Kick-off: ratchet load binder for 3/8 in chain

Flatbed hauliers need a hand tool that tightens the chain over their cargo and lets it go again without a jolt. We will make a ratchet load binder, 30,000 a year. It is for tie-down only, not lifting.

**Load.** The working load is 24 kN (5,400 lb), available at any length within the take-up. It must take twice that without lasting set, and three times without breaking.

**Chain.** It takes 3/8 in transport chain with 10 mm bar, gripped at any link without tools. Chains seldom leave in a straight line, so both chain ends must swing freely.

**Use**
- Take-up of at least 180 mm, closing at least 7.5 mm per turn.
- Working tension with a hand pull of no more than 445 N (100 lbf).
- The handle reaches no more than 400 mm from the tool's centreline, and the tool still works where the handle can swing only 35 degrees.
- It tightens and releases from the same standing place. A gloved thumb changes direction with 40 N or less. Slack chain can be run in quickly by hand.
- It holds its tension when the handle is let go, through a day of road vibration.
- It must not come apart when run right out.

**Carrying.** Drivers carry several at once, so no more than 6.5 kg each.

**Environment.** It lives outdoors all year, in rain, mud and road salt. Drivers will grease it, but not often.

**Cost.** The target is 25 euros ex works, complete and painted. Tooling that pays for itself at this volume is acceptable. Costly material belongs only where the load demands it.

Processes and suppliers are open. Please show me the load path, the main alternatives and an honest list of weak spots before we order tooling.

**Design reasoning**

**What the driver's pull has to do**

There are two load cases. The chain pulls 24 kN through everything from hook to hook, with 48 kN as proof and 72 kN as the breaking requirement. The hand puts 445 N on the handle, and that torque should stay out of the chain's load path as far as possible.

**Two screws instead of one**

One screw with a swivel at the other end needs a 7.5 mm lead to close fast enough. On a mean thread diameter of 19.85 mm that is a lead angle of 6.9 degrees. Well-greased threads at friction 0.10 have a friction angle of only 5.9 degrees, so the load would unwind.

Two screws of opposite hand share the closing. With 7/8-6 Acme threads the pitch is 4.23 mm, so each turn closes 8.47 mm, at a lead angle of only 3.9 degrees. The threads hold the load, and the ratchet only has to drive.

At friction 0.15 each thread needs 24,000 N × 9.9 mm × tan(3.9° + 8.8°) = 54 Nm. With poor grease, at 0.20, the pair needs 133 Nm. A handle ending 356 mm from the barrel's axis puts the hand at about 330 mm, so that takes 403 N.

The screw's 17.5 mm root has 240 mm² of section, or 100 MPa at 24 kN. The screws are C45 forgings, quenched and tempered, each with an eye of 17 mm round section.

**A barrel that lets the screws in but not out**

A thick tube threaded right through would be one piece. But it weighs about 0.2 kg more, needs long threads, and leaves no room behind the nut for a stop. I use a tube with a 24 mm bore and weld a short threaded end to each side. Each end has 20 mm of thread, then a 15 mm plain skirt that keeps the weld's heat away.

A 4 x 22 spring pin crosses each screw's tip and meets the back of the nut at full extension. The whole nut is still engaged there: 19 mm of full thread behind a 1 mm countersink. That is 4.5 turns of 130 mm² each, so the flanks carry 41 MPa at 24 kN. Inward, the two tips meet. The travel between is 203.2 mm.

The smallest barrel section is at the weld's spigot, 33.7 mm outside and 26 mm inside, or 361 mm². It carries 66 MPa at 24 kN and 200 MPa at 72 kN, which S355 takes. The price is two butt welds in the load path.

**Fitting the ratchet into 35 degrees**

The handle swings through one tooth plus 3.3 degrees of play. Ten teeth need 39 degrees and fail. Twelve need 33.3 and leave under 2 degrees. Fourteen need 29.0, so I take fourteen.

The wheel is 66 mm across and 14 mm wide. It is pressed onto a raised, knurled seat on the barrel, and two 6 mm grooved pins back up the fit. The pins stop in blind holes, so they stay clear of the screws.

**One pawl for both directions**

Two separate pawls would need two pins and two springs. One V-shaped pawl with a tip on each arm does both jobs. Rocked 20.6 degrees either way, it puts one tip into the wheel. In the middle both tips are clear, and the barrel spins by hand.

The driving force acts 30 mm from the barrel's axis: 147 Nm / 0.030 m = 4.9 kN. Its line passes between the wheel's axis and the pivot, so the load draws the tip deeper in.

The tip then also bears on the gap's floor, which brings the load on the 10 mm pawl pin to about 6 kN, or 38 MPa in double shear. A sprung plunger presses on a notched peak behind the pivot and is meant to hold all three settings. The spring has 10.5 working coils of 0.7 mm wire, which give about 0.8 N/mm. It is compressed 6.4 mm when set, so it pushes with 5.1 N.

**Chain ends that swing**

A hook fixed to the screw is cheaper, but it can't swing as the brief asks. So a closed link joins each screw's eye to the hook's eye, and both joints swing.

The joints don't spare the screw a side pull. If the barrel is braced against the cargo and the chain leaves at 10 degrees, that pull is 4.2 kN. At full extension it acts 155 mm outside the barrel and bends the screw's root to over 1,200 MPa. The binder must therefore hang free in the chain. That rule is forged into both sides of the handle's arm in raised letters, KEEP BARREL OFF CARGO. The screws are tempered to bend there without breaking, which is to be tested.

The link is 14 mm bar, with 78 MPa of direct tension in its two sides at 24 kN. The grab hook's slot is 13 mm wide: a 10 mm link enters edgewise, and the next link stands across and catches.

**Where the 25 euros go**

At 30,000 a year, forging dies pay.
- **Handle, wheel and screws** are drop forged in plain C45. The wheel's teeth are forged and trimmed, not cut. This asks for 5 degrees of draft, and a square 4 mm band round wheel and pawl where the trimming die shaves the driving faces.
- **Pawl and hooks** alone get 42CrMo4: the hooks for the stress in their necks, the pawl because its two tips do the work that the wheel spreads over fourteen teeth.
- **Handle arm** has a recess in each side down to a 6 mm web, which saves mass.
- **Links** are bent from 23MnB4 bar as U halves, flash butt welded, then hardened.
- **Pawl pin and plunger** are headed from wire.
- **Wheel pins and stop pins** are bought in standard sizes.

Paint goes on after the last weld. Threads and running fits stay bare and greased.

**An order that closes each trap once**

1. Spring, plunger and pawl go into the handle, and the pawl pin is riveted.
2. The wheel is held in the fork, and the barrel is pressed through cheek and wheel. The far cheek backs the wheel.
3. The pin holes are drilled through the wheel into the barrel, and both wheel pins are driven.
4. Screw and hook are hung on two U halves, and the link is welded and hardened.
5. Each screw goes through its barrel end and gets its stop pin. The end is then welded to the barrel.
6. The binder is proof loaded, painted, greased and tried both ways.

**Check against the brief**

The model doesn't yet have four changes this text calls for: it still has the stop pins where the collars belong, it lacks the wipers, and the hooks' necks and the backs of the nuts are not yet strengthened.

- **Working load, proof and breaking load:** to be tested. The hook's neck is the weak spot, at an estimated 570 MPa locally at 24 kN. Against a yield of about 1,150 MPa that leaves almost nothing at proof load, so the neck must be thickened before the hook's dies are ordered; by how much is to be worked out.
- **Full load at any length:** to be tested at both ends of the travel. Thread engagement is the same throughout, with no spare beyond the 19 mm.
- **Chain:** met, 13 mm slot for 10 mm bar.
- **Swinging ends:** met, by a loose link at each end. The weak spot is a barrel braced against the cargo, which overloads the screws.
- **Take-up:** met, 203.2 mm. The collars that must replace the stop pins may use up 23 mm of it between them.
- **Closing per turn:** met, 8.47 mm.
- **Hand pull:** met while greased, with 403 N at friction 0.20. Dry threads, above about 0.23, miss it. Each barrel mouth needs a split wiper in front of it, where it costs no thread, to keep the grease in, tested to hold friction below 0.23 between greasings. It has to fill the thread's groove, yet let the plain shank pass when the binder is shut. That, and its hold on the barrel, are to be worked out.
- **Handle reach:** met, 356 mm.
- **Working swing:** met, 29.0 degrees.
- **Release from the same place, and quick run-in:** met, by the reversed and neutral settings. There is no jolt, as the threads hold the load themselves and each tooth lets out only 8.47 / 14 = 0.6 mm.
- **Thumb force:** to be tested. With a 1.2 N/mm spring I estimate 50 N dry, pressed straight down, which misses. The 0.8 N/mm spring brings that to 50 × 0.8 / 1.2 = 33 N dry, and to 13 N greased. Whether so soft a spring holds the pawl is to be tested too.
- **Holding tension:** met at rest, as 3.9 degrees is below the friction angle. Vibration is to be tested.
- **Not coming apart:** met when spun by hand, missed under the handle. The stop pin is rated at 11.24 kN, and a full pull on the handle can exceed that. A solid collar on a turned-down tip must replace it, worked out for all that pull on one greased thread: 147 Nm / (9.9 mm × tan 9.8°) = 86 kN, to which the chain adds its 24 kN, 110 kN in all. The nut's back offers it at most 195 mm² inside the 24 mm bore, so at least 564 MPa will dent the S355 there. The barrel ends need a stronger weldable steel or a broader back to the nut; whether that holds is then to be tested with a full pull on the handle and 24 kN on the chain. How it is held on the tip against that force is to be worked out, and it may cost some take-up.
- **Mass:** estimated at 5.5 kg, to be weighed.
- **Weather:** to be tested. The threads depend on grease.
- **Cost:** not costed. Forged teeth, plain C45 and bought pins serve it, but the 25 euros stay open until pieces, welds and dies are quoted, before tooling is ordered.

design.py (build123d, millimetres) builds the pieces and their assembly, and ends with product, the parts list, where each made piece names the folder of its shop programs. Its other words: bodies: what moves as one, the first standing still; joins: how the copies of a body hold; joints: a tree, each at 0 in the pose drawn; after: joints that move first; holds_by: the pair that keeps a setting, or hand, or load; lifted: off the floor for this move; stops: copies that meet at the end of a range; followers: pushed along until they touch; springs: their two ends; order: each copy with the way it comes from, and how far; show: about six seconds of the product at work; set: formed after fitting; slack: loose by nature, but captive; yearly: how many are made in a year; spec: the ratings, loads, sizes and flows of such a product.

FILE: design.py
"""Ratchet load binder for 3/8 in chain: working load 24 kN, take-up 8 in."""
from functools import cache
from math import ceil, cos, radians, sin, tan

from build123d import *


TAKE_UP, WORKING_LOAD, HAND_FORCE = 203.2, 24000, 445
DRAFT = 5  # on the outer walls of handle, wheel and pawl; the handle's recesses and the hooks have 2 more
TRIM_LAND = 4  # the square band that the trimming die shaves round wheel and pawl; the forging dies have draft there too

# Thread: 7/8-6 Acme 2G, one of each hand
THREAD_D, PITCH, THREAD_ANGLE, SCREW_ROOT_D = 22.2, 25.4 / 6, 29, 17.5
SCREW_FLOOR, NUT_FLOOR = 1.6, 1.5  # the grooves' widths at the root: about 0.25 of end play
NUT_BORE, NUT_ROOT_D = 18.1, 22.8

# Eye screws: measured from the tip
THREAD_TURNS, TIP_CHAMFER = 31, 2.5
THREAD_L, RUN_OUT = THREAD_TURNS * PITCH, 2
SHANK_D, EYE_AT = 21, THREAD_L + 49
EYE_R, EYE_BAR, EYE_BLEND = 19, 17, 6

# Stop pins: a slotted spring pin ISO 8752 across each screw's tip, which meets the back of its nut at full extension
STOP_D, STOP_L, STOP_WALL, STOP_CHAMFER, STOP_SLOT = 4, 22, 0.8, 0.75, 0.48
STOP_AT = 3.4

# Barrel: a plain tube, with a threaded end butt welded to each side; the seams are dressed flush and vanish under the paint
BARREL_D, BARREL_L, BARREL_CHAMFER = 33.7, 254, 1
BARREL_BORE, END_L, MOUTH = 24, 35, 1
NUT_L = (BARREL_L - TAKE_UP) / 2 - STOP_AT - STOP_D / 2  # the rest of an end is a plain skirt, which keeps the weld's heat off the thread
SEAM_AT = BARREL_L / 2 - END_L
SPIGOT_D, SPIGOT_L, SPIGOT_PLAY = 26, 3, 0.1  # centres the end and backs the weld

# Ratchet wheel: symmetric teeth, which drive both ways; it is pressed onto a raised, knurled seat
TEETH, WHEEL_D, WHEEL_W = 14, 66, 14
TOOTH = 360 / TEETH
WHEEL_ROOT_D, GAP_FLOOR, FLANK, TOOTH_R = 55, 7, 20, 1.5
WHEEL_BORE, BORE_CHAMFER = 34, 0.5
SEAT_D, SEAT_LEAD = 34.1, 0.7  # as turned; knurling raises it to about 34.35, which covers what the bore moves in the quench

# Wheel pins: two solid grooved pins ISO 8745 in opposite gaps, driven to the floors of blind holes in the barrel's wall
WHEEL_PIN_D, WHEEL_PIN_L, WHEEL_PIN_CHAMFER = 6, 14, 0.3
WHEEL_PIN_AT = BARREL_BORE / 2 + 1  # the holes' floors

# Handle: along x from the barrel's axis
HANDLE_L, HEAD_R, HEAD_W, NECK_R, HANDLE_EDGE = 356, 35, 31, 30, 2
ARM_OUTLINE = [(0, 30, 0), (130, 19, 600), (225, 14, 600), (HANDLE_L, 18.5, 17)]  # x, half depth, corner radius
ARM_SIDE = [(-HEAD_R - 1, HEAD_W / 2, 0), (95, HEAD_W / 2, 400), (225, 6.5, 1200), (HANDLE_L + 1, 9.5, 0)]  # x, half width, radius
RECESS = [(116, 14, 12), (225, 8.5, 600), (HANDLE_L - 5.5, 13, 11.5)]  # in both sides, at its floor
ARM_WEB, RECESS_R, RECESS_EDGE = 6, 3, 1
RULE, RULE_AT, RULE_SIZE, RULE_H = "KEEP BARREL OFF CARGO", 235, 11, 0.8  # raised on the web in both sides; the letters' draft isn't drawn
FORK_W, FORK_END, CHEEK_BORE = 15, 80, 34.5
FORK_R = 3.2  # corners of the fork's root
PIVOT_AT, PIVOT_HOLE = 58, 10.2
POCKET_D, POCKET_END, DRILL_POINT = 8, 110, 118
POINT_SLOPE = 1 / tan(radians(DRILL_POINT / 2))

# Pawl: half its outline about the pivot, as x, y and corner radius, from the crotch to the peak
PAWL_W, PAWL_EDGE = 13, 1
PAWL_OUTLINE = [(-16, 11.7, 10),  # a flat crotch, over 1.5 pin diameters from the pivot
                (-27.9, 24.3, 1.5), (-20, 27.5, 2),  # ramp, tip and a driving face that lies flat on the flank
                (-23.5, 33.7, 2), (-14, 31.5, 15), (8.5, 13.5, 25),  # thumb wing and back
                (20.8, 1.8, 1.5), (19.8, 0, 1)]  # peak, notched for neutral
PAWL_BACK, PAWL_CROWN = [(-40, 52.5, 0), (26.5, 0, 0)], 6  # the back is rounded across, along this line
PIN_D = 10
PIN_HEAD_D, PIN_HEAD_H = 18, 3.5
PLUNGER_D, PLUNGER_L, NOSE_R, NOSE_ANGLE, PLUNGER_EDGE = 7.7, 20, 2.5, 35, 0.4
SPRING_D, SPRING_WIRE, SPRING_FREE = 7, 0.7, 21  # 10.5 working coils give about 0.8 N/mm

# Links: two U halves each, flash butt welded in both straight sides and trimmed flush; a chain machine would take one bar and one weld
LINK_BAR, LINK_R, LINK_STRAIGHT = 14, 19, 42

# Grab hooks: about the middle of the chain's seat, the slot along y
SLOT_W = 13  # for 3/8 in (10 mm) transport chain
SEAT = SLOT_W / 2
HOOK_EYE, HOOK_EYE_R, HOOK_EDGE = (-23, 42), 14.5, 6
HOOK_EYE_BAR = 12
HOOK_ROWS = [  # sections from the eye to the tip: place on the inner edge, heading, width, thickness
    ((-SEAT, 39), 190, 27, 10), ((-SEAT, 30), 188, 26, 11.5), ((-SEAT, 20), 184, 25, 14.5), ((-SEAT, 10), 181, 26, 18),
    *[((SEAT * cos(radians(a)), SEAT * sin(radians(a))), a, w, t) for a, w, t in
      [(180, 27.5, 21), (210, 29.5, 22.5), (240, 30, 23), (270, 29, 23), (300, 26.5, 22), (330, 24, 20), (360, 21.5, 18.5)]],
    ((SEAT, 9), 0, 19, 16), ((SEAT + 0.5, 18), 0, 15.5, 13), ((SEAT + 2, 26), 0, 12, 10.5),
    ((SEAT + 3.5, 33), 0, 9.5, 9), ((SEAT + 5, 36.5), 0, 7.5, 7), ((SEAT + 7, 38), 0, 4, 3.5)]

DROOP, WHEEL_TURN = 2.78, -4 * TOOTH
LEFT_ROLL, RIGHT_ROLL, TURNS_OUT = -25, -3, 16.5
PAWL_SET, PAWL_LIFT = 20.6, 10.5  # degrees from neutral to either setting, and that a passing tooth lifts it
BACKLASH = 3.3  # degrees of the handle from here until the pawl drives
PLUNGER_AT, PLUNGER_LIFT = 75.7, 3
SPRING_AT = PLUNGER_AT + PLUNGER_L
SPRING_L = POCKET_END + (POCKET_D - SPRING_D) / 2 * POINT_SLOPE - SPRING_AT


def thread_groove(floor_d, floor_w, open_d, start):
    """One right-hand turn of the Acme groove about z, from z = start on the +x side."""
    mouth = floor_w / 2 + abs(open_d - floor_d) / 2 * tan(radians(THREAD_ANGLE / 2))
    with BuildPart() as groove:
        with BuildLine() as path:
            Helix(PITCH, PITCH, THREAD_D / 2, center=(0, 0, start))
        with BuildSketch(Plane.XZ):
            Polygon((floor_d / 2, start - floor_w / 2), (open_d / 2, start - mouth), (open_d / 2, start + mouth), (floor_d / 2, start + floor_w / 2), align=None)
        sweep(path=path.line, is_frenet=True)
    return groove.part


def symmetric(half):
    """A face that is symmetric about x, from the corners (x, y, radius) of its upper half, left to right."""
    corners = [(x, -y, r) for x, y, r in half if y] + half[::-1]
    with BuildSketch(mode=Mode.PRIVATE) as face:
        Polygon(*[(x, y) for x, y, _ in corners], align=None)
        for x, y, r in corners:
            if r:
                fillet(face.vertices().sort_by_distance((x, y))[0], r)
    return face.sketch


def drafted(outline, height, angle=DRAFT):
    """An outline raised from the parting plane, its walls leaning in."""
    with BuildPart(mode=Mode.PRIVATE) as body:
        extrude(outline, height, dir=(0, 0, 1))
        draft(body.faces().sort_by(Axis.Z)[1:-1], Plane.XY, angle)
    return body.part


def trimmed(outline, width):
    """The upper half of a flat forging: the trimmed land, and drafted walls above it."""
    with BuildPart(mode=Mode.PRIVATE) as half:
        extrude(outline, TRIM_LAND / 2, dir=(0, 0, 1))
        with Locations((0, 0, TRIM_LAND / 2)):
            add(drafted(outline, (width - TRIM_LAND) / 2))
    return half.part


def make_barrel():
    socket = SEAM_AT - SPIGOT_L - 0.5
    with BuildPart() as barrel:
        with BuildSketch(Plane.XZ):
            Polygon((BARREL_BORE / 2, 0), (SEAT_D / 2, 0), (SEAT_D / 2, WHEEL_W / 2), (BARREL_D / 2, WHEEL_W / 2 + SEAT_LEAD), (BARREL_D / 2, SEAM_AT),
                    (SPIGOT_D / 2, SEAM_AT), (SPIGOT_D / 2, socket), (BARREL_BORE / 2, socket), align=None)
        revolve(axis=Axis.Z)
        mirror(about=Plane.XY)
        with PolarLocations(WHEEL_PIN_AT, 2):
            Cylinder(WHEEL_PIN_D / 2, WHEEL_PIN_L, rotation=(0, 90, 0), align=(Align.CENTER, Align.CENTER, Align.MIN), mode=Mode.SUBTRACT)
    return barrel.part


@cache
def make_right_end():
    """A threaded end of the barrel, from its weld outward."""
    turns, spigot = ceil(NUT_L / PITCH), (SPIGOT_D - SPIGOT_PLAY) / 2
    turn = thread_groove(NUT_ROOT_D, NUT_FLOOR, NUT_BORE - 0.5, END_L - (turns + 1) * PITCH)
    with BuildPart() as end:
        with BuildSketch(Plane.XZ):
            Polygon((BARREL_BORE / 2, -SPIGOT_L), (spigot, -SPIGOT_L), (spigot, 0), (BARREL_D / 2, 0), (BARREL_D / 2, END_L - BARREL_CHAMFER),
                    (BARREL_D / 2 - BARREL_CHAMFER, END_L), (BARREL_BORE / 2, END_L), (NUT_BORE / 2, END_L - MOUTH), (NUT_BORE / 2, END_L - NUT_L),
                    (BARREL_BORE / 2, END_L - NUT_L), align=None)
        revolve(axis=Axis.Z)
        for k in range(turns + 2):
            add(Pos(0, 0, k * PITCH) * turn, mode=Mode.SUBTRACT)
    return end.part


def make_left_end():
    return mirror(make_right_end(), Plane.XZ)


def make_eye():
    """A screw's forged end: the ring, and the plain shank down to the thread."""
    ring = EYE_AT - EYE_R
    with BuildPart() as eye:
        with BuildSketch(Plane.XZ):
            with BuildLine():
                Polyline((0, ring + 2), (0, THREAD_L), (SHANK_D / 2, THREAD_L), (SHANK_D / 2, ring - 10))
                nose = TangentArc((SHANK_D / 2, ring - 10), (EYE_BAR / 2 - 2, ring + 2), tangent=(0, 1))
                Line(nose @ 1, (0, ring + 2))
            make_face()
        revolve(axis=Axis.Z)
        with Locations((0, 0, EYE_AT)):
            Torus(EYE_R, EYE_BAR / 2, rotation=(90, 0, 90))
        fillet(eye.edges().filter_by(GeomType.BSPLINE), EYE_BLEND)
    return eye.part


@cache
def make_right_screw():
    turn = thread_groove(SCREW_ROOT_D, SCREW_FLOOR, THREAD_D + 0.5, 0)
    with BuildPart() as screw:
        with BuildSketch(Plane.XZ):
            Polygon((0, 0), (THREAD_D / 2 - TIP_CHAMFER, 0), (THREAD_D / 2, TIP_CHAMFER), (THREAD_D / 2, THREAD_L - RUN_OUT),
                    (SHANK_D / 2, THREAD_L), (0, THREAD_L), align=None)
        revolve(axis=Axis.Z)
        add(make_eye())
        for k in range(-1, THREAD_TURNS):
            add(Pos(0, 0, k * PITCH) * turn, mode=Mode.SUBTRACT)
        with Locations((0, 0, STOP_AT)):
            Cylinder(STOP_D / 2, 2 * THREAD_D, rotation=(90, 0, 0), mode=Mode.SUBTRACT)
    return screw.part


def make_left_screw():
    return mirror(make_right_screw(), Plane.XZ)


def make_stop_pin():
    with BuildPart() as pin:
        Cylinder(STOP_D / 2, STOP_L)
        chamfer(pin.edges().filter_by(GeomType.CIRCLE), STOP_CHAMFER, STOP_WALL / 2)
        Hole(STOP_D / 2 - STOP_WALL)
        Box(STOP_SLOT, STOP_D, STOP_L, align=(Align.CENTER, Align.MAX, Align.CENTER), mode=Mode.SUBTRACT)
    return pin.part


def make_wheel_blank(width=WHEEL_W):
    depth = (WHEEL_D - WHEEL_ROOT_D) / 2 + 2
    with BuildPart() as blank:
        with BuildSketch(mode=Mode.PRIVATE) as teeth:
            Circle(WHEEL_D / 2)
            with PolarLocations(WHEEL_ROOT_D / 2, TEETH):
                Trapezoid(GAP_FLOOR + 2 * depth * tan(radians(FLANK)), depth, 90 - FLANK, rotation=90, align=(Align.CENTER, Align.MAX), mode=Mode.SUBTRACT)
            fillet(teeth.vertices(), TOOTH_R)
        add(trimmed(teeth.sketch, width))
        mirror(about=Plane.XY)
    return blank.part


def make_wheel():
    with BuildPart() as wheel:
        add(make_wheel_blank())
        Hole(WHEEL_BORE / 2)
        chamfer(wheel.edges(Select.LAST).filter_by(GeomType.CIRCLE), BORE_CHAMFER)
        Cylinder(WHEEL_PIN_D / 2, WHEEL_D, rotation=(0, 90, 0), mode=Mode.SUBTRACT)
    return wheel.part


def make_wheel_pin():
    with BuildPart() as pin:
        Cylinder(WHEEL_PIN_D / 2, WHEEL_PIN_L, align=(Align.CENTER, Align.CENTER, Align.MIN))
        chamfer(pin.edges().filter_by(GeomType.CIRCLE), WHEEL_PIN_CHAMFER)
    return pin.part


def make_handle_blank():
    """As forged: a solid head, and a tapered arm with a recess in each side."""
    with BuildSketch() as outline:
        add(symmetric(ARM_OUTLINE))
        Circle(HEAD_R)
        fillet(outline.vertices().group_by(Axis.X)[0], NECK_R)
    with BuildPart() as blank:
        add(drafted(outline.sketch, HEAD_W / 2 + 1))
        with BuildSketch(Plane.XZ):
            add(symmetric(ARM_SIDE))
        extrude(amount=HEAD_R + 1, both=True, mode=Mode.INTERSECT)
        fillet([e for e in blank.edges() if e.bounding_box().min.Z > 1 and e.bounding_box().size.X > 0.1], HANDLE_EDGE)
        recess = drafted(symmetric(RECESS), HEAD_W / 2, -DRAFT - 2)
        with Locations((0, 0, ARM_WEB / 2)):
            add(recess.fillet(RECESS_R, recess.edges().group_by(Axis.Z)[0]), mode=Mode.SUBTRACT)
        fillet([e for e in blank.edges(Select.NEW) if e.bounding_box().min.Z > ARM_WEB / 2 + RECESS_R], RECESS_EDGE)
        mirror(about=Plane.XY)
        for side in (0, 180):
            with BuildSketch(Rot(side, 0, 0) * Pos(RULE_AT, 0)):
                Text(RULE, RULE_SIZE)
            extrude(amount=ARM_WEB / 2 + RULE_H)
    return blank.part


def make_handle():
    with BuildPart() as handle:
        add(make_handle_blank())
        with BuildSketch(Plane.XZ):
            with Locations((FORK_END, 0)):
                RectangleRounded(2 * FORK_END, FORK_W, FORK_R, align=(Align.MAX, Align.CENTER))
        extrude(amount=HEAD_R + 1, both=True, mode=Mode.SUBTRACT)
        Hole(CHEEK_BORE / 2)
        with Locations((PIVOT_AT, 0)):
            Hole(PIVOT_HOLE / 2)
        with BuildSketch():
            Polygon((FORK_END - 1, 0), (POCKET_END + POCKET_D / 2 * POINT_SLOPE, 0), (POCKET_END, POCKET_D / 2), (FORK_END - 1, POCKET_D / 2), align=None)
        revolve(axis=Axis.X, mode=Mode.SUBTRACT)
    return handle.part


def make_pawl_blank():
    """As forged and trimmed, with a rounded back."""
    with BuildPart() as crown:
        extrude(symmetric(PAWL_BACK), PAWL_W / 2 + 0.2, dir=(0, 0, 1))
        fillet(crown.edges().group_by(Axis.Z)[-1], PAWL_CROWN)
    with BuildPart() as blank:
        add(trimmed(symmetric(PAWL_OUTLINE), PAWL_W))
        fillet(blank.edges().group_by(Axis.Z)[-1], PAWL_EDGE)
        add(crown.part, mode=Mode.INTERSECT)
        mirror(about=Plane.XY)
    return blank.part


def make_pawl():
    with BuildPart() as pawl:
        add(make_pawl_blank())
        Hole(PIVOT_HOLE / 2)
    return pawl.part


def make_pawl_pin():
    """As riveted, with a flat dome at each end."""
    grip = HEAD_W / 2
    with BuildPart() as pin:
        with BuildSketch(Plane.XZ):
            with BuildLine():
                Polyline((0, grip + PIN_HEAD_H), (0, 0), (PIN_D / 2, 0), (PIN_D / 2, grip), (PIN_HEAD_D / 2, grip), (PIN_HEAD_D / 2, grip + 1))
                TangentArc((0, grip + PIN_HEAD_H), (PIN_HEAD_D / 2, grip + 1), tangent=(1, 0))
            make_face()
        revolve(axis=Axis.Z)
        mirror(about=Plane.XY)
    return pin.part


def make_plunger():
    """From its nose: a ball tip, a cone and a long guide."""
    a = radians(NOSE_ANGLE)
    cone = (NOSE_R * cos(a), NOSE_R * (1 - sin(a)))
    guide = cone[1] + (PLUNGER_D / 2 - cone[0]) / tan(a)
    with BuildPart() as plunger:
        with BuildSketch(Plane.XZ):
            with BuildLine():
                TangentArc((0, 0), cone, tangent=(1, 0))
                Polyline(cone, (PLUNGER_D / 2, guide), (PLUNGER_D / 2, PLUNGER_L), (0, PLUNGER_L), (0, 0))
            make_face()
        revolve(axis=Axis.Z)
        chamfer(plunger.edges().sort_by(Axis.Z)[-1], PLUNGER_EDGE)
    return plunger.part


def make_spring():
    with BuildPart() as spring:
        Cylinder(SPRING_D / 2, SPRING_L, align=(Align.CENTER, Align.CENTER, Align.MIN))
        Hole(SPRING_D / 2 - SPRING_WIRE)
    return spring.part


def make_link():
    """One U of a link, from the welds."""
    with BuildPart() as link:
        with BuildLine() as path:
            leg = Line((0, LINK_R), (LINK_STRAIGHT / 2, LINK_R))
            bow = JernArc(leg @ 1, leg % 1, LINK_R, -180)
            Line(bow @ 1, (0, -LINK_R))
        with BuildSketch(Plane.YZ):
            with Locations((LINK_R, 0)):
                Circle(LINK_BAR / 2)
        sweep(path=path.line)
    return link.part


def make_hook():
    with BuildPart() as hook:
        for inner, angle, w, t in HOOK_ROWS:
            lean, r = t / 2 * tan(radians(DRAFT + 2)), min(0.42 * t, HOOK_EDGE)
            with BuildSketch(Pos(*inner) * Rot(90, angle, 0)):
                add(symmetric([(0, 0, 0), (lean, t / 2, r), (w - lean, t / 2, r), (w, 0, 0)]))
        loft()
        with Locations(HOOK_EYE):
            Cylinder(HOOK_EYE_R, 2 * HOOK_EYE_BAR, mode=Mode.SUBTRACT)
            Torus(HOOK_EYE_R, HOOK_EYE_BAR / 2, rotation=(0, 0, 90))
    return hook.part


AXIS_Z = HEAD_R - FORK_W / 2 * tan(radians(DRAFT))
AXIS = Pos(0, 0, AXIS_Z) * Rot(0, 90, 0) * Rot(0, 0, -90)  # z along the barrel, x toward the front
HANDLE = AXIS * Rot(0, 0, DROOP)
BARREL = HANDLE * Rot(0, 0, WHEEL_TURN)
PIVOT = HANDLE * Pos(PIVOT_AT, 0)
LEFT_TIP, RIGHT_TIP = [(TURNS_OUT + (roll - DROOP - WHEEL_TURN) / 360) * PITCH for roll in (LEFT_ROLL, RIGHT_ROLL)]
SCREWS = [AXIS * Rot(0, 0, LEFT_ROLL) * Rot(180, 0, 0) * Pos(0, 0, LEFT_TIP), AXIS * Rot(0, 0, RIGHT_ROLL) * Pos(0, 0, RIGHT_TIP)]
STOPS = [screw * Pos(0, 0, STOP_AT) * Rot(90, 0, 0) for screw in SCREWS]
LINKS = [Location((-262.9, -24, 35.3), (25, 48, 107)), Location((259, -32.6, 48.6), (-64, 68, -58))]
HOOKS = [Location((-284.3, -100.5, 14.9), (-178, 13, 177)), Location((275.8, -103.2, 23.9), (29, 3, -20))]

if __name__ == "__main__":
    link, hook = make_link(), make_hook()
    assembly = Compound(children=[
        BARREL * make_barrel(),  # Barrel-1
        BARREL * Rot(180, 0, 0) * Pos(0, 0, SEAM_AT) * make_left_end(),  # Left barrel end-1
        BARREL * Pos(0, 0, SEAM_AT) * make_right_end(),  # Right barrel end-1
        BARREL * make_wheel(),  # Ratchet wheel-1
        *[BARREL * Rot(0, side, 0) * Pos(0, 0, WHEEL_PIN_AT) * make_wheel_pin() for side in (90, -90)],  # Wheel pin
        HANDLE * make_handle(),  # Handle-1
        PIVOT * Rot(0, 0, PAWL_SET) * make_pawl(),  # Pawl-1
        PIVOT * make_pawl_pin(),  # Pawl pin-1
        HANDLE * Pos(PLUNGER_AT, 0) * Rot(0, 90, 0) * make_plunger(),  # Detent plunger-1
        HANDLE * Pos(SPRING_AT, 0) * Rot(0, 90, 0) * make_spring(),  # Detent spring-1
        SCREWS[0] * make_left_screw(),  # Left eye screw-1
        SCREWS[1] * make_right_screw(),  # Right eye screw-1
        *[place * make_stop_pin() for place in STOPS],  # Stop pin
        *[place * Rot(0, 0, half) * link for place in LINKS for half in (0, 180)],  # Link
        *[place * hook for place in HOOKS],  # Grab hook
    ])

RED = "#a3121a paint"
ALONG, MIDDLE = [1, 0, 0], [0, 0, AXIS_Z]
ARM = HANDLE.x_axis.direction
LEFT_SHUT, RIGHT_SHUT = [360 * tip / PITCH for tip in (LEFT_TIP, RIGHT_TIP)]  # the tips meet in the middle
TRAVEL = 360 * TAKE_UP / 2 / PITCH


def on_arm(x):
    return (HANDLE * Pos(x, 0)).position


def barrel_to(angle, seconds, **others):
    """The barrel turns between two screws that don't."""
    return {"move": {"left thread": angle, "right thread": -angle, **others}, "seconds": seconds}


def stroke(first, last):
    """The handle goes back while the pawl rides over the teeth, takes up its backlash, and drives the barrel."""
    clicks = [{"handle": -(k + share) * TOOTH, "pawl": -lift} for k in range(first, last) for share, lift in ((0.4, PAWL_LIFT), (0.98, PAWL_LIFT), (1, 0))]
    back = [{"move": move, "seconds": 0.08, "steady": True} for move in [*clicks, {"handle": BACKLASH - last * TOOTH}]]
    return [*back, barrel_to(last * TOOTH, 0.6), {"move": {"handle": -last * TOOTH}, "seconds": 0.08}]

def hang(eye, half, place, way, angle):
    """An eye goes along one leg of an open U, and on round its bow."""
    turn = {"at": (place * Pos(way * LINK_STRAIGHT / 2, 0)).position, "axis": place.z_axis.direction, "angle": angle}
    return [{"put": [half]}, {"put": [eye], "from": place.x_axis.direction * -way, "travel": 70, **({"turn": turn} if angle else {})}]


def end_steps(side, k, hand, screw, hook):
    """Screw and hook are hung on a U each, and the link is welded; the screw goes through its barrel end and is pinned behind it; that end is welded on."""
    outward = Vector(hand, 0, 0)
    return [{"group": f"{side} hook", "steps": hang(f"Grab hook-{k + 1}", hook[0], LINKS[k], hand, hook[1])},
            {"group": f"{side} end", "steps": [
                *hang(f"{side} eye screw-1", screw[0], LINKS[k], -hand, screw[1]),
                {"put": [f"@{side} hook"], "from": LINKS[k].x_axis.direction * hand, "travel": 60},
                {"put": [f"{side} barrel end-1"], "from": -outward, "travel": 65, "lead": hand * PITCH, "at": MIDDLE},
                {"put": [f"Stop pin-{k + 1}"], "from": STOPS[k].z_axis.direction, "travel": 30}]},
            {"put": [f"@{side} end"], "from": outward, "travel": 40}]


product = {
    "name": "Ratchet load binder",
    "yearly": 30000,

    "pieces": {
        "Barrel": {"folder": "barrel", "material": "structural steel S355", "finish": RED},
        "Left barrel end": {"folder": "left_end", "material": "structural steel S355", "finish": RED},
        "Right barrel end": {"folder": "right_end", "material": "structural steel S355", "finish": RED},
        "Ratchet wheel": {"folder": "wheel", "material": "steel C45", "finish": RED},
        "Wheel pin": {"bought": f"grooved pin ISO 8745 {WHEEL_PIN_D} x {WHEEL_PIN_L}", "material": "mild steel", "finish": "zinc steel", "grams": 3.1},
        "Handle": {"folder": "handle", "material": "steel C45", "finish": RED},
        "Pawl": {"folder": "pawl", "material": "alloy steel 42CrMo4", "finish": RED},
        "Pawl pin": {"folder": "pawl_pin", "material": "cold-heading steel C10C", "finish": RED, "set": True},
        "Detent plunger": {"folder": "plunger", "material": "case-hardening steel 16MnCr5", "finish": "blackened steel"},
        "Detent spring": {"folder": "spring", "material": "stainless steel 304", "finish": "stainless steel"},
        # Only eye and shank are painted; the threads stay dark, bare and greased
        "Left eye screw": {"folder": "left_screw", "material": "steel C45", "finish": RED},
        "Right eye screw": {"folder": "right_screw", "material": "steel C45", "finish": RED},
        "Stop pin": {"bought": f"slotted spring pin ISO 8752 {STOP_D} x {STOP_L}, heavy duty, 11.24 kN", "material": "spring steel", "finish": "oiled spring steel", "grams": 1.3},
        "Link": {"folder": "link", "material": "bolt steel 23MnB4", "finish": RED},
        "Grab hook": {"folder": "hook", "material": "alloy steel 42CrMo4", "finish": RED},
    },
    "bodies": {
        "left screw": ["Left eye screw-1", "Stop pin-1"],
        "barrel": ["Barrel-1", "Left barrel end-1", "Right barrel end-1", "Ratchet wheel-1", "Wheel pin-1", "Wheel pin-2"],
        "right screw": ["Right eye screw-1", "Stop pin-2"],
        "handle": ["Handle-1", "Pawl pin-1", "Detent spring-1"],
        "pawl": ["Pawl-1"],
        "plunger": ["Detent plunger-1"],
        "left link": ["Link-1", "Link-2"], "left hook": ["Grab hook-1"],
        "right link": ["Link-3", "Link-4"], "right hook": ["Grab hook-2"],
    },
    "joins": [
        ["Link-1", "Link-2", "weld"], ["Link-3", "Link-4", "weld"],  # flash butt welds
        ["Left barrel end-1", "Barrel-1", "weld"], ["Right barrel end-1", "Barrel-1", "weld"],  # MAG butt welds, all round and through to the spigot
        ["Ratchet wheel-1", "Barrel-1", "press"],
        # Grooved pins grip by their ridges and spring pins by their spring; both are drawn as fitted
        ["Wheel pin-1", "Ratchet wheel-1", "press"], ["Wheel pin-2", "Ratchet wheel-1", "press"],
        ["Stop pin-1", "Left eye screw-1", "press"], ["Stop pin-2", "Right eye screw-1", "press"],
        ["Pawl pin-1", "Handle-1", "stake"],
    ],
    "joints": [
        {"name": "left thread", "type": "screw", "on": "left screw", "moves": "barrel", "at": MIDDLE, "axis": ALONG, "pitch": -PITCH, "range": [LEFT_SHUT - TRAVEL, LEFT_SHUT], "lifted": True},
        {"name": "right thread", "type": "screw", "on": "barrel", "moves": "right screw", "at": MIDDLE, "axis": ALONG, "pitch": PITCH, "range": [-RIGHT_SHUT, TRAVEL - RIGHT_SHUT], "lifted": True,
         "after": {"left thread": LEFT_SHUT}},
        # With the pawl set, the handle clicks round one way and drives the barrel the other way; it is free both ways only with the pawl in neutral
        {"name": "handle", "type": "hinge", "on": "barrel", "moves": "handle", "at": MIDDLE, "axis": ALONG, "lifted": True, "holds_by": "hand", "after": {"pawl": -PAWL_SET}},
        {"name": "pawl", "type": "hinge", "on": "handle", "moves": "pawl", "at": on_arm(PIVOT_AT), "axis": ALONG, "range": [-2 * PAWL_SET, 0], "lifted": True, "holds_by": ["Detent plunger-1", "Pawl-1"]},
        {"name": "detent", "type": "slide", "on": "handle", "moves": "plunger", "at": on_arm(PLUNGER_AT), "axis": ARM, "range": [0, PLUNGER_LIFT]},
        # Links and hooks also slide along one another, so they have no fixed centres
        {"name": "left link", "type": "ball", "on": "left screw", "moves": "left link", "at": [-LEFT_TIP - EYE_AT, 0, AXIS_Z], "axis": ALONG, "slack": True},
        {"name": "right link", "type": "ball", "on": "right screw", "moves": "right link", "at": [RIGHT_TIP + EYE_AT, 0, AXIS_Z], "axis": ALONG, "slack": True},
        {"name": "left hook", "type": "ball", "on": "left link", "moves": "left hook", "at": (HOOKS[0] * Pos(HOOK_EYE)).position, "axis": ALONG, "slack": True},
        {"name": "right hook", "type": "ball", "on": "right link", "moves": "right hook", "at": (HOOKS[1] * Pos(HOOK_EYE)).position, "axis": ALONG, "slack": True},
    ],
    "stops": [
        {"joint": "left thread", "at": LEFT_SHUT - TRAVEL, "between": ["Stop pin-1", "Left barrel end-1"]},
        {"joint": "right thread", "at": TRAVEL - RIGHT_SHUT, "between": ["Stop pin-2", "Right barrel end-1"]},
        {"joint": "right thread", "at": -RIGHT_SHUT, "between": ["Right eye screw-1", "Left eye screw-1"]},
        {"joint": "pawl", "at": 0, "between": ["Pawl-1", "Ratchet wheel-1"]},
        {"joint": "pawl", "at": -2 * PAWL_SET, "between": ["Pawl-1", "Ratchet wheel-1"]},
    ],
    "followers": [{"joint": "detent", "between": ["Detent plunger-1", "Pawl-1"], "toward": -1}],
    "springs": [{"copy": "Detent spring-1", "from": ["plunger", on_arm(SPRING_AT)], "to": ["handle", on_arm(SPRING_AT + SPRING_L)]}],
    "spec": {
        # One pull of the chain, which swings hook and link into line: at the hook's seat, and where the link hands it to the screw
        "loads": [{"on": "Grab hook-2", "newtons": WORKING_LOAD, "way": ALONG, "at": (HOOKS[1] * Pos(0, -SEAT)).position},
                  {"on": "Right eye screw-1", "newtons": WORKING_LOAD, "way": ALONG, "at": [RIGHT_TIP + EYE_AT + EYE_R - EYE_BAR / 2, 0, AXIS_Z]},
                  {"joint": "handle", "newtons": HAND_FORCE}],
        # The barrel turns on both threads at once, each under the working load; the one listed here takes the force of both
        "work": [{"drive": "left thread", "by": "arm", "out": "left thread", "travel": TAKE_UP / 2, "newtons": 2 * WORKING_LOAD}],
    },
    "order": [
        {"put": ["Handle-1"]},
        {"put": ["Detent spring-1"], "from": -ARM, "travel": 150},
        {"put": ["Detent plunger-1"], "from": -ARM, "travel": 135},
        {"put": ["Pawl-1"], "from": -ARM, "travel": 120},
        {"put": ["Pawl pin-1"], "from": ALONG, "travel": 45},
        {"put": ["Ratchet wheel-1"], "from": -ARM, "travel": 75},
        # The far cheek lies on a ring anvil 60 across, clear of the rivet's head, and backs the wheel face to face while the barrel is pressed
        {"put": ["Barrel-1"], "from": ALONG, "travel": 150},
        {"put": ["Wheel pin-1"], "from": BARREL.x_axis.direction, "travel": 30},
        {"put": ["Wheel pin-2"], "from": -BARREL.x_axis.direction, "travel": 30},
        *end_steps("Left", 0, -1, screw=("Link-1", 0), hook=("Link-2", -47)),
        *end_steps("Right", 1, 1, screw=("Link-4", 67), hook=("Link-3", 12)),
    ],
    "show": [
        *stroke(0, 3), *stroke(3, 6),  # two strokes that tighten
        {"move": {"pawl": -PAWL_SET}, "seconds": 0.3},  # in neutral, the barrel is spun in by hand
        barrel_to(15 * 360, 2.2, handle=-15 * 360),
        {"move": {"pawl": -2 * PAWL_SET}, "seconds": 0.3},  # reversed, the upward stroke lets go
        {"move": {"handle": -15 * 360 - BACKLASH}, "seconds": 0.08},
        barrel_to(15 * 360 - 3 * TOOTH, 0.7),
    ],
}
